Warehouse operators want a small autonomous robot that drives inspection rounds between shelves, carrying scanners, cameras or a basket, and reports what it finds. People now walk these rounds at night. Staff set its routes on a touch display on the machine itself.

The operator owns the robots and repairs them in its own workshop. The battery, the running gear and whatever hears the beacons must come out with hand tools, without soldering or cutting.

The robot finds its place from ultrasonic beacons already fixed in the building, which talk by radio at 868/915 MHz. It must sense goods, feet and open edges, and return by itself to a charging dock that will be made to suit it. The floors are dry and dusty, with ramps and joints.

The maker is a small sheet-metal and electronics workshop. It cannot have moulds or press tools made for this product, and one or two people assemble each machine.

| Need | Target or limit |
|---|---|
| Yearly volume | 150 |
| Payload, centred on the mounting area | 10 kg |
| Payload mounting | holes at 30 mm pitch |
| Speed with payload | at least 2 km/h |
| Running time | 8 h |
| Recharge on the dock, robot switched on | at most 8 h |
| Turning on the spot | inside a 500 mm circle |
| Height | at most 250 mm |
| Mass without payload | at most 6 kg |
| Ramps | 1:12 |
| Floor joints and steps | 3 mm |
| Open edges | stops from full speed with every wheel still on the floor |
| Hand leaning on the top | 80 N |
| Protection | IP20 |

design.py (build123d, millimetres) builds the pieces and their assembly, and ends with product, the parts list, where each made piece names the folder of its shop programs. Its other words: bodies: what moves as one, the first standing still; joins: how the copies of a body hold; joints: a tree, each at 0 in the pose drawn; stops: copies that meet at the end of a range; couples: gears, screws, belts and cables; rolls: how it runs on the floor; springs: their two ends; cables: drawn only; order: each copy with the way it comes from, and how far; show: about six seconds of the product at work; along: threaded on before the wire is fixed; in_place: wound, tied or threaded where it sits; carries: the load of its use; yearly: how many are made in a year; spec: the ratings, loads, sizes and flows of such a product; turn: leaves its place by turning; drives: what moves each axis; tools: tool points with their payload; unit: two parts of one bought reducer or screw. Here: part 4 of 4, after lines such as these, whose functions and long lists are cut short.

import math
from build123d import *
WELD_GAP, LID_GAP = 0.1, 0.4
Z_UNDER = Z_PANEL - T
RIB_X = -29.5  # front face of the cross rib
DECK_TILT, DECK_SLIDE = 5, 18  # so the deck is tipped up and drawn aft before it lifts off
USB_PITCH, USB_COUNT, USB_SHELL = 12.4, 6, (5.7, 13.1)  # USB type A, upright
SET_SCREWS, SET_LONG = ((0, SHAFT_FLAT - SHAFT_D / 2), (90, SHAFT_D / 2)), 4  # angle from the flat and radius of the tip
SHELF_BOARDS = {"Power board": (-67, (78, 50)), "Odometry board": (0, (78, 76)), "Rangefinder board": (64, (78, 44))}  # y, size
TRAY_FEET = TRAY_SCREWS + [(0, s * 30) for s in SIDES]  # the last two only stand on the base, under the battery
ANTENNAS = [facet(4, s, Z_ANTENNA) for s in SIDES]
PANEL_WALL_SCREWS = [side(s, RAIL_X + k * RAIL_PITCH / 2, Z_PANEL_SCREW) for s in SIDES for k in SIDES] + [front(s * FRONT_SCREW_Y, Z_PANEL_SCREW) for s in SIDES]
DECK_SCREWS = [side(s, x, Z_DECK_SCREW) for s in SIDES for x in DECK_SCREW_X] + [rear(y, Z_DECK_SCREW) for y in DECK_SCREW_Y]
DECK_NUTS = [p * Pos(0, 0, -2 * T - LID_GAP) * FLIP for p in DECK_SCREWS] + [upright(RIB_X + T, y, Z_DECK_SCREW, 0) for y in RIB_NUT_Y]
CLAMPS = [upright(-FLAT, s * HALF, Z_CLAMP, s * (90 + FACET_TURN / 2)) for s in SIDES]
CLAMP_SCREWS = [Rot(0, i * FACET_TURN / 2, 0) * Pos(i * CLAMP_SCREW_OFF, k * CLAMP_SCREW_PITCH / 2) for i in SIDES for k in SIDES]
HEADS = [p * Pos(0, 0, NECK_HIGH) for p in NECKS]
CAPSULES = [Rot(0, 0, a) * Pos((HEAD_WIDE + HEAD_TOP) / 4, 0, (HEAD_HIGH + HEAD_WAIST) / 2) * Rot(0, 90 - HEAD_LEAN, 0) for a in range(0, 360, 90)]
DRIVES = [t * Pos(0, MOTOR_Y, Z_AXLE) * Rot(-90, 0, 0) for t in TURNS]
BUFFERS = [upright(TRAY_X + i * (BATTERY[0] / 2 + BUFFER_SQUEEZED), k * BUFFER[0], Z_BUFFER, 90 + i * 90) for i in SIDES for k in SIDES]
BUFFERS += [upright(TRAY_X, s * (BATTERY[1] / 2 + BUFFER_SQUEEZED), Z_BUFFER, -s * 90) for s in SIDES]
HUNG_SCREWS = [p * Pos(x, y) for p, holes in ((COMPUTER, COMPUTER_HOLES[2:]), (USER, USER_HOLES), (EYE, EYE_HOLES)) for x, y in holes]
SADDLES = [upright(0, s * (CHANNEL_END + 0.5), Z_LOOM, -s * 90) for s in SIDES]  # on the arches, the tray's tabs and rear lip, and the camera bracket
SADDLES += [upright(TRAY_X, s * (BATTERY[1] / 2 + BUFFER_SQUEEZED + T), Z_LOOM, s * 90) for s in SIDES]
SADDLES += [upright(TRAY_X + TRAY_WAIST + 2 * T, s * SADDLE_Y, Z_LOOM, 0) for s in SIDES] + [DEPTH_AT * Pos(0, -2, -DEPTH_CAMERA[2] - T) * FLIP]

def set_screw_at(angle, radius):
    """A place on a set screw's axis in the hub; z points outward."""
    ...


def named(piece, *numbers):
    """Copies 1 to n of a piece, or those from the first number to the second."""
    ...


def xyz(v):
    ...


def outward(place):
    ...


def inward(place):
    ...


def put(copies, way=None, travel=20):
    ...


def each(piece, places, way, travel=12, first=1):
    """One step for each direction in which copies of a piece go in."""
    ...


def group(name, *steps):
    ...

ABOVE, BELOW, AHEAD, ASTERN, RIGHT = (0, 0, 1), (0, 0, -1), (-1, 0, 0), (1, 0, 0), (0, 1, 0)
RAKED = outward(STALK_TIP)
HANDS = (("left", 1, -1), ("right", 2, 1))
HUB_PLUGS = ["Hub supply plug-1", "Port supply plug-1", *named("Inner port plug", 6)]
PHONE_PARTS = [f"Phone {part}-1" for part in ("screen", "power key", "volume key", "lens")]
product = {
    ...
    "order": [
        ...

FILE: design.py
        put(named("Standoff screw", 2), BELOW),
        put(["USB hub-1", *named("USB socket", USB_COUNT)], ABOVE, 70),
        put(named("Standoff screw", 3, 4), ABOVE),
        put(["Battery gauge-1", "Gauge screen-1"], ASTERN),
        *[step for hand, n, s in HANDS for step in (
            group(f"{hand} drive",
                  put(f"Motor bracket-{n}"),
                  put(named("Bracket nut", 4 * n - 3, 4 * n), ABOVE, 5),
                  put([f"Gearmotor {part}-{n}" for part in ("case", "shaft", "rotor", "encoder", "cap")], (0, -s, 0), 25),
                  put(named("Motor screw", 4 * n - 3, 4 * n), (0, s, 0)),
                  put(f"Hub-{n}", (0, s, 0)),
                  *each("Set screw", [DRIVES[n - 1] * set_screw_at(*screw) for screw in SET_SCREWS], outward, 6, 2 * n - 1),
                  put([f"Rim-{n}", f"Tyre-{n}", f"Tyre insert-{n}"], (0, s, 0), 30),
                  put(f"Wheel washer-{n}", (0, s, 0)),
                  put(f"Lock washer-{n}", (0, s, 0)),
                  put(f"Wheel screw-{n}", (0, s, 0))),
            put(f"@{hand} drive", ABOVE, 115))],
        put(named("Bracket screw", 8), BELOW),
        put(named("Wheel arch", 2), ABOVE, 70),
        put(named("Arch screw", 8), BELOW),
        group("tray",
              put("Battery tray-1"),
              put(named("Tray foot", len(TRAY_FEET)), ABOVE),
              put(named("Beacon standoff", 8), BELOW),
              put(named("Guard nut", 2), ABOVE, 5),
              put(named("Guard standoff", 2), ABOVE),
              put(named("Beacon board", 2), ABOVE),
              put(named("Beacon screw", 8), ABOVE),
              put("Battery pad-1", ABOVE),
              *each("Battery buffer", BUFFERS, outward, 6)),
        put("@tray", ABOVE, 70),
        put(named("Tray screw", 4), BELOW),
        group("shelf", put("Board shelf-1"), put(named("Shelf standoff", 12), BELOW)),
        put("@shelf", ABOVE, 65),
        put(named("Shelf screw", 4) + named("Stop screw", 2), ABOVE),
        put([name + "-1" for name in SHELF_BOARDS], ABOVE, 60),
        put(named("Board screw", 12), ABOVE),
        *each("Wire saddle", SADDLES, outward, 4),
        put(HUB_PLUGS, ABOVE, 45),
        *[step for hand, n, s in HANDS for step in (
            group(f"{hand} speaker", put(f"Speaker holder-{n}"), put(named("Speaker insert", 2 * n - 1, 2 * n), (0, s, 0)), put(f"Speaker-{n}", (0, s, 0))),
            put(f"@{hand} speaker", ABOVE, 45),
            put(named("Speaker screw", 2 * n - 1, 2 * n), (0, s, 0)),
            # The lead is threaded through clamp, stalk and neck on the bench, spliced, potted and tested with its plug on
            group(f"{hand} stalk",
                  put(f"Stalk clamp-{n}"),
                  put(f"Stalk-{n}", ABOVE, 30),
                  put(f"Pinch screw-{n}", xyz(CLAMPS[n - 1].x_axis.direction)),
                  group(f"{hand} microphone",
                        put(f"Microphone head-{n}"),
                        *each("Microphone capsule", [HEADS[n - 1] * q for q in CAPSULES], outward, 6, 4 * n - 3),
                        put(f"Microphone neck-{n}", [-c for c in RAKED]),
                        put(f"Microphone cap-{n}", RAKED)),
                  put(f"@{hand} microphone", RAKED, 30)),
            put(f"@{hand} stalk", inward(CLAMPS[n - 1]), 10))],
        *each("Clamp screw", [p * q for p in CLAMPS for q in CLAMP_SCREWS], outward),
        put(named("Panel rail", 2), ABOVE),
        *each("Rail screw", PANEL_WALL_SCREWS[:4], outward),
        put("Battery-1", ABOVE, 60),
        {"put": named("Battery strap", 2), "in_place": "tied"},
        put("Battery guard-1", ABOVE, 30),
        put(named("Guard screw", 2), ABOVE),
        group("user board", put("User board-1"), put("User header-1", ABOVE)),
        group("front top",
              put("Board carrier-1"),
              put("Top light-1", ABOVE),
              put(["Computer-1", "Computer header-1"], BELOW),
              put("@user board", BELOW),
              put("Upward camera-1", BELOW),
              put(named("Carrier screw", len(HUNG_SCREWS)), BELOW),
              put("Header bridge-1", BELOW),
              put(named("Bridge screw", 2), BELOW),
              put("Front panel-1", ABOVE),
              put(named("Panel screw", 5, 8), ABOVE),
              group("display", put("Phone cradle-1"), put("Phone pad-1", ABOVE), put(["Phone-1", *PHONE_PARTS], ABOVE)),
              put("@display", BELOW),
              put(named("Panel screw", 4), ABOVE)),
        # The panel comes down behind the microphones, slides forward on to their stalks, and drops into the rim
        {"put": ["@front top"], "path": [[0, 0, 3], xyz(Vector(RAKED) * 26), [50, 0, 0], [0, 0, 80]]},
        put(named("Panel screw", 9, 12), ABOVE),
        put(named("Cradle screw", 2), AHEAD),
        group("deck", put("Deck-1"), put("Panel ledge-1", BELOW, 5), *each("Deck nut", DECK_NUTS, outward, 5)),
        # The deck goes in nose first, so that its ledge slides under the front panel, and is then let down. The rib's three nuts are for the payload
        {"put": ["@deck"], "turn": {"at": [RIB_X - LID_GAP, 0, Z_UNDER], "axis": [0, -1, 0], "angle": DECK_TILT},
         "path": [xyz(Vector(DECK_SLIDE, 0, 0).rotate(Axis.Y, -DECK_TILT)), [0, 0, 20]]},
        *each("Deck screw", DECK_SCREWS, outward),
        *[put([f"Antenna elbow-{n}", f"Antenna rod-{n}"], outward(place), 10) for n, place in enumerate(ANTENNAS, 1)],
    ],
    "show": [
        {"light": True, "seconds": 0.4},
        {"move": {"roll": 500}, "seconds": 2},
        {"move": {"roll": 450, "front swivel": 180, "rear swivel": -180}, "seconds": 0.8},
        {"move": {"roll": -50}, "seconds": 2},
        {"move": {"roll": 0, "front swivel": 0, "rear swivel": 0}, "seconds": 0.8},
    ],
    # At 5 V: three cameras 3.8 W, computer 1, hub 1, rangefinders 1.1, four controllers and two radios 0.8; through the converters (88 %) that is 8.75 W.
    # With the gauge's 0.1 and the drives' mean 2.5 it is 11.35 W, so 100 Wh last 8.8 hours. The phone runs on its own cell: the hub powers its port only
    # on the dock. There the charger's 34.5 W leave 20 W for the pack while robot and phone draw theirs, 5 hours from flat; the 5 A jack takes under 2 hours.
    # It works indoors and has no seals; its protection class is an estimate
    "spec": {"size": [None, None, 220], "grams": 5100, "volts": 12, "ip": 20, "run_hours": 8},
}
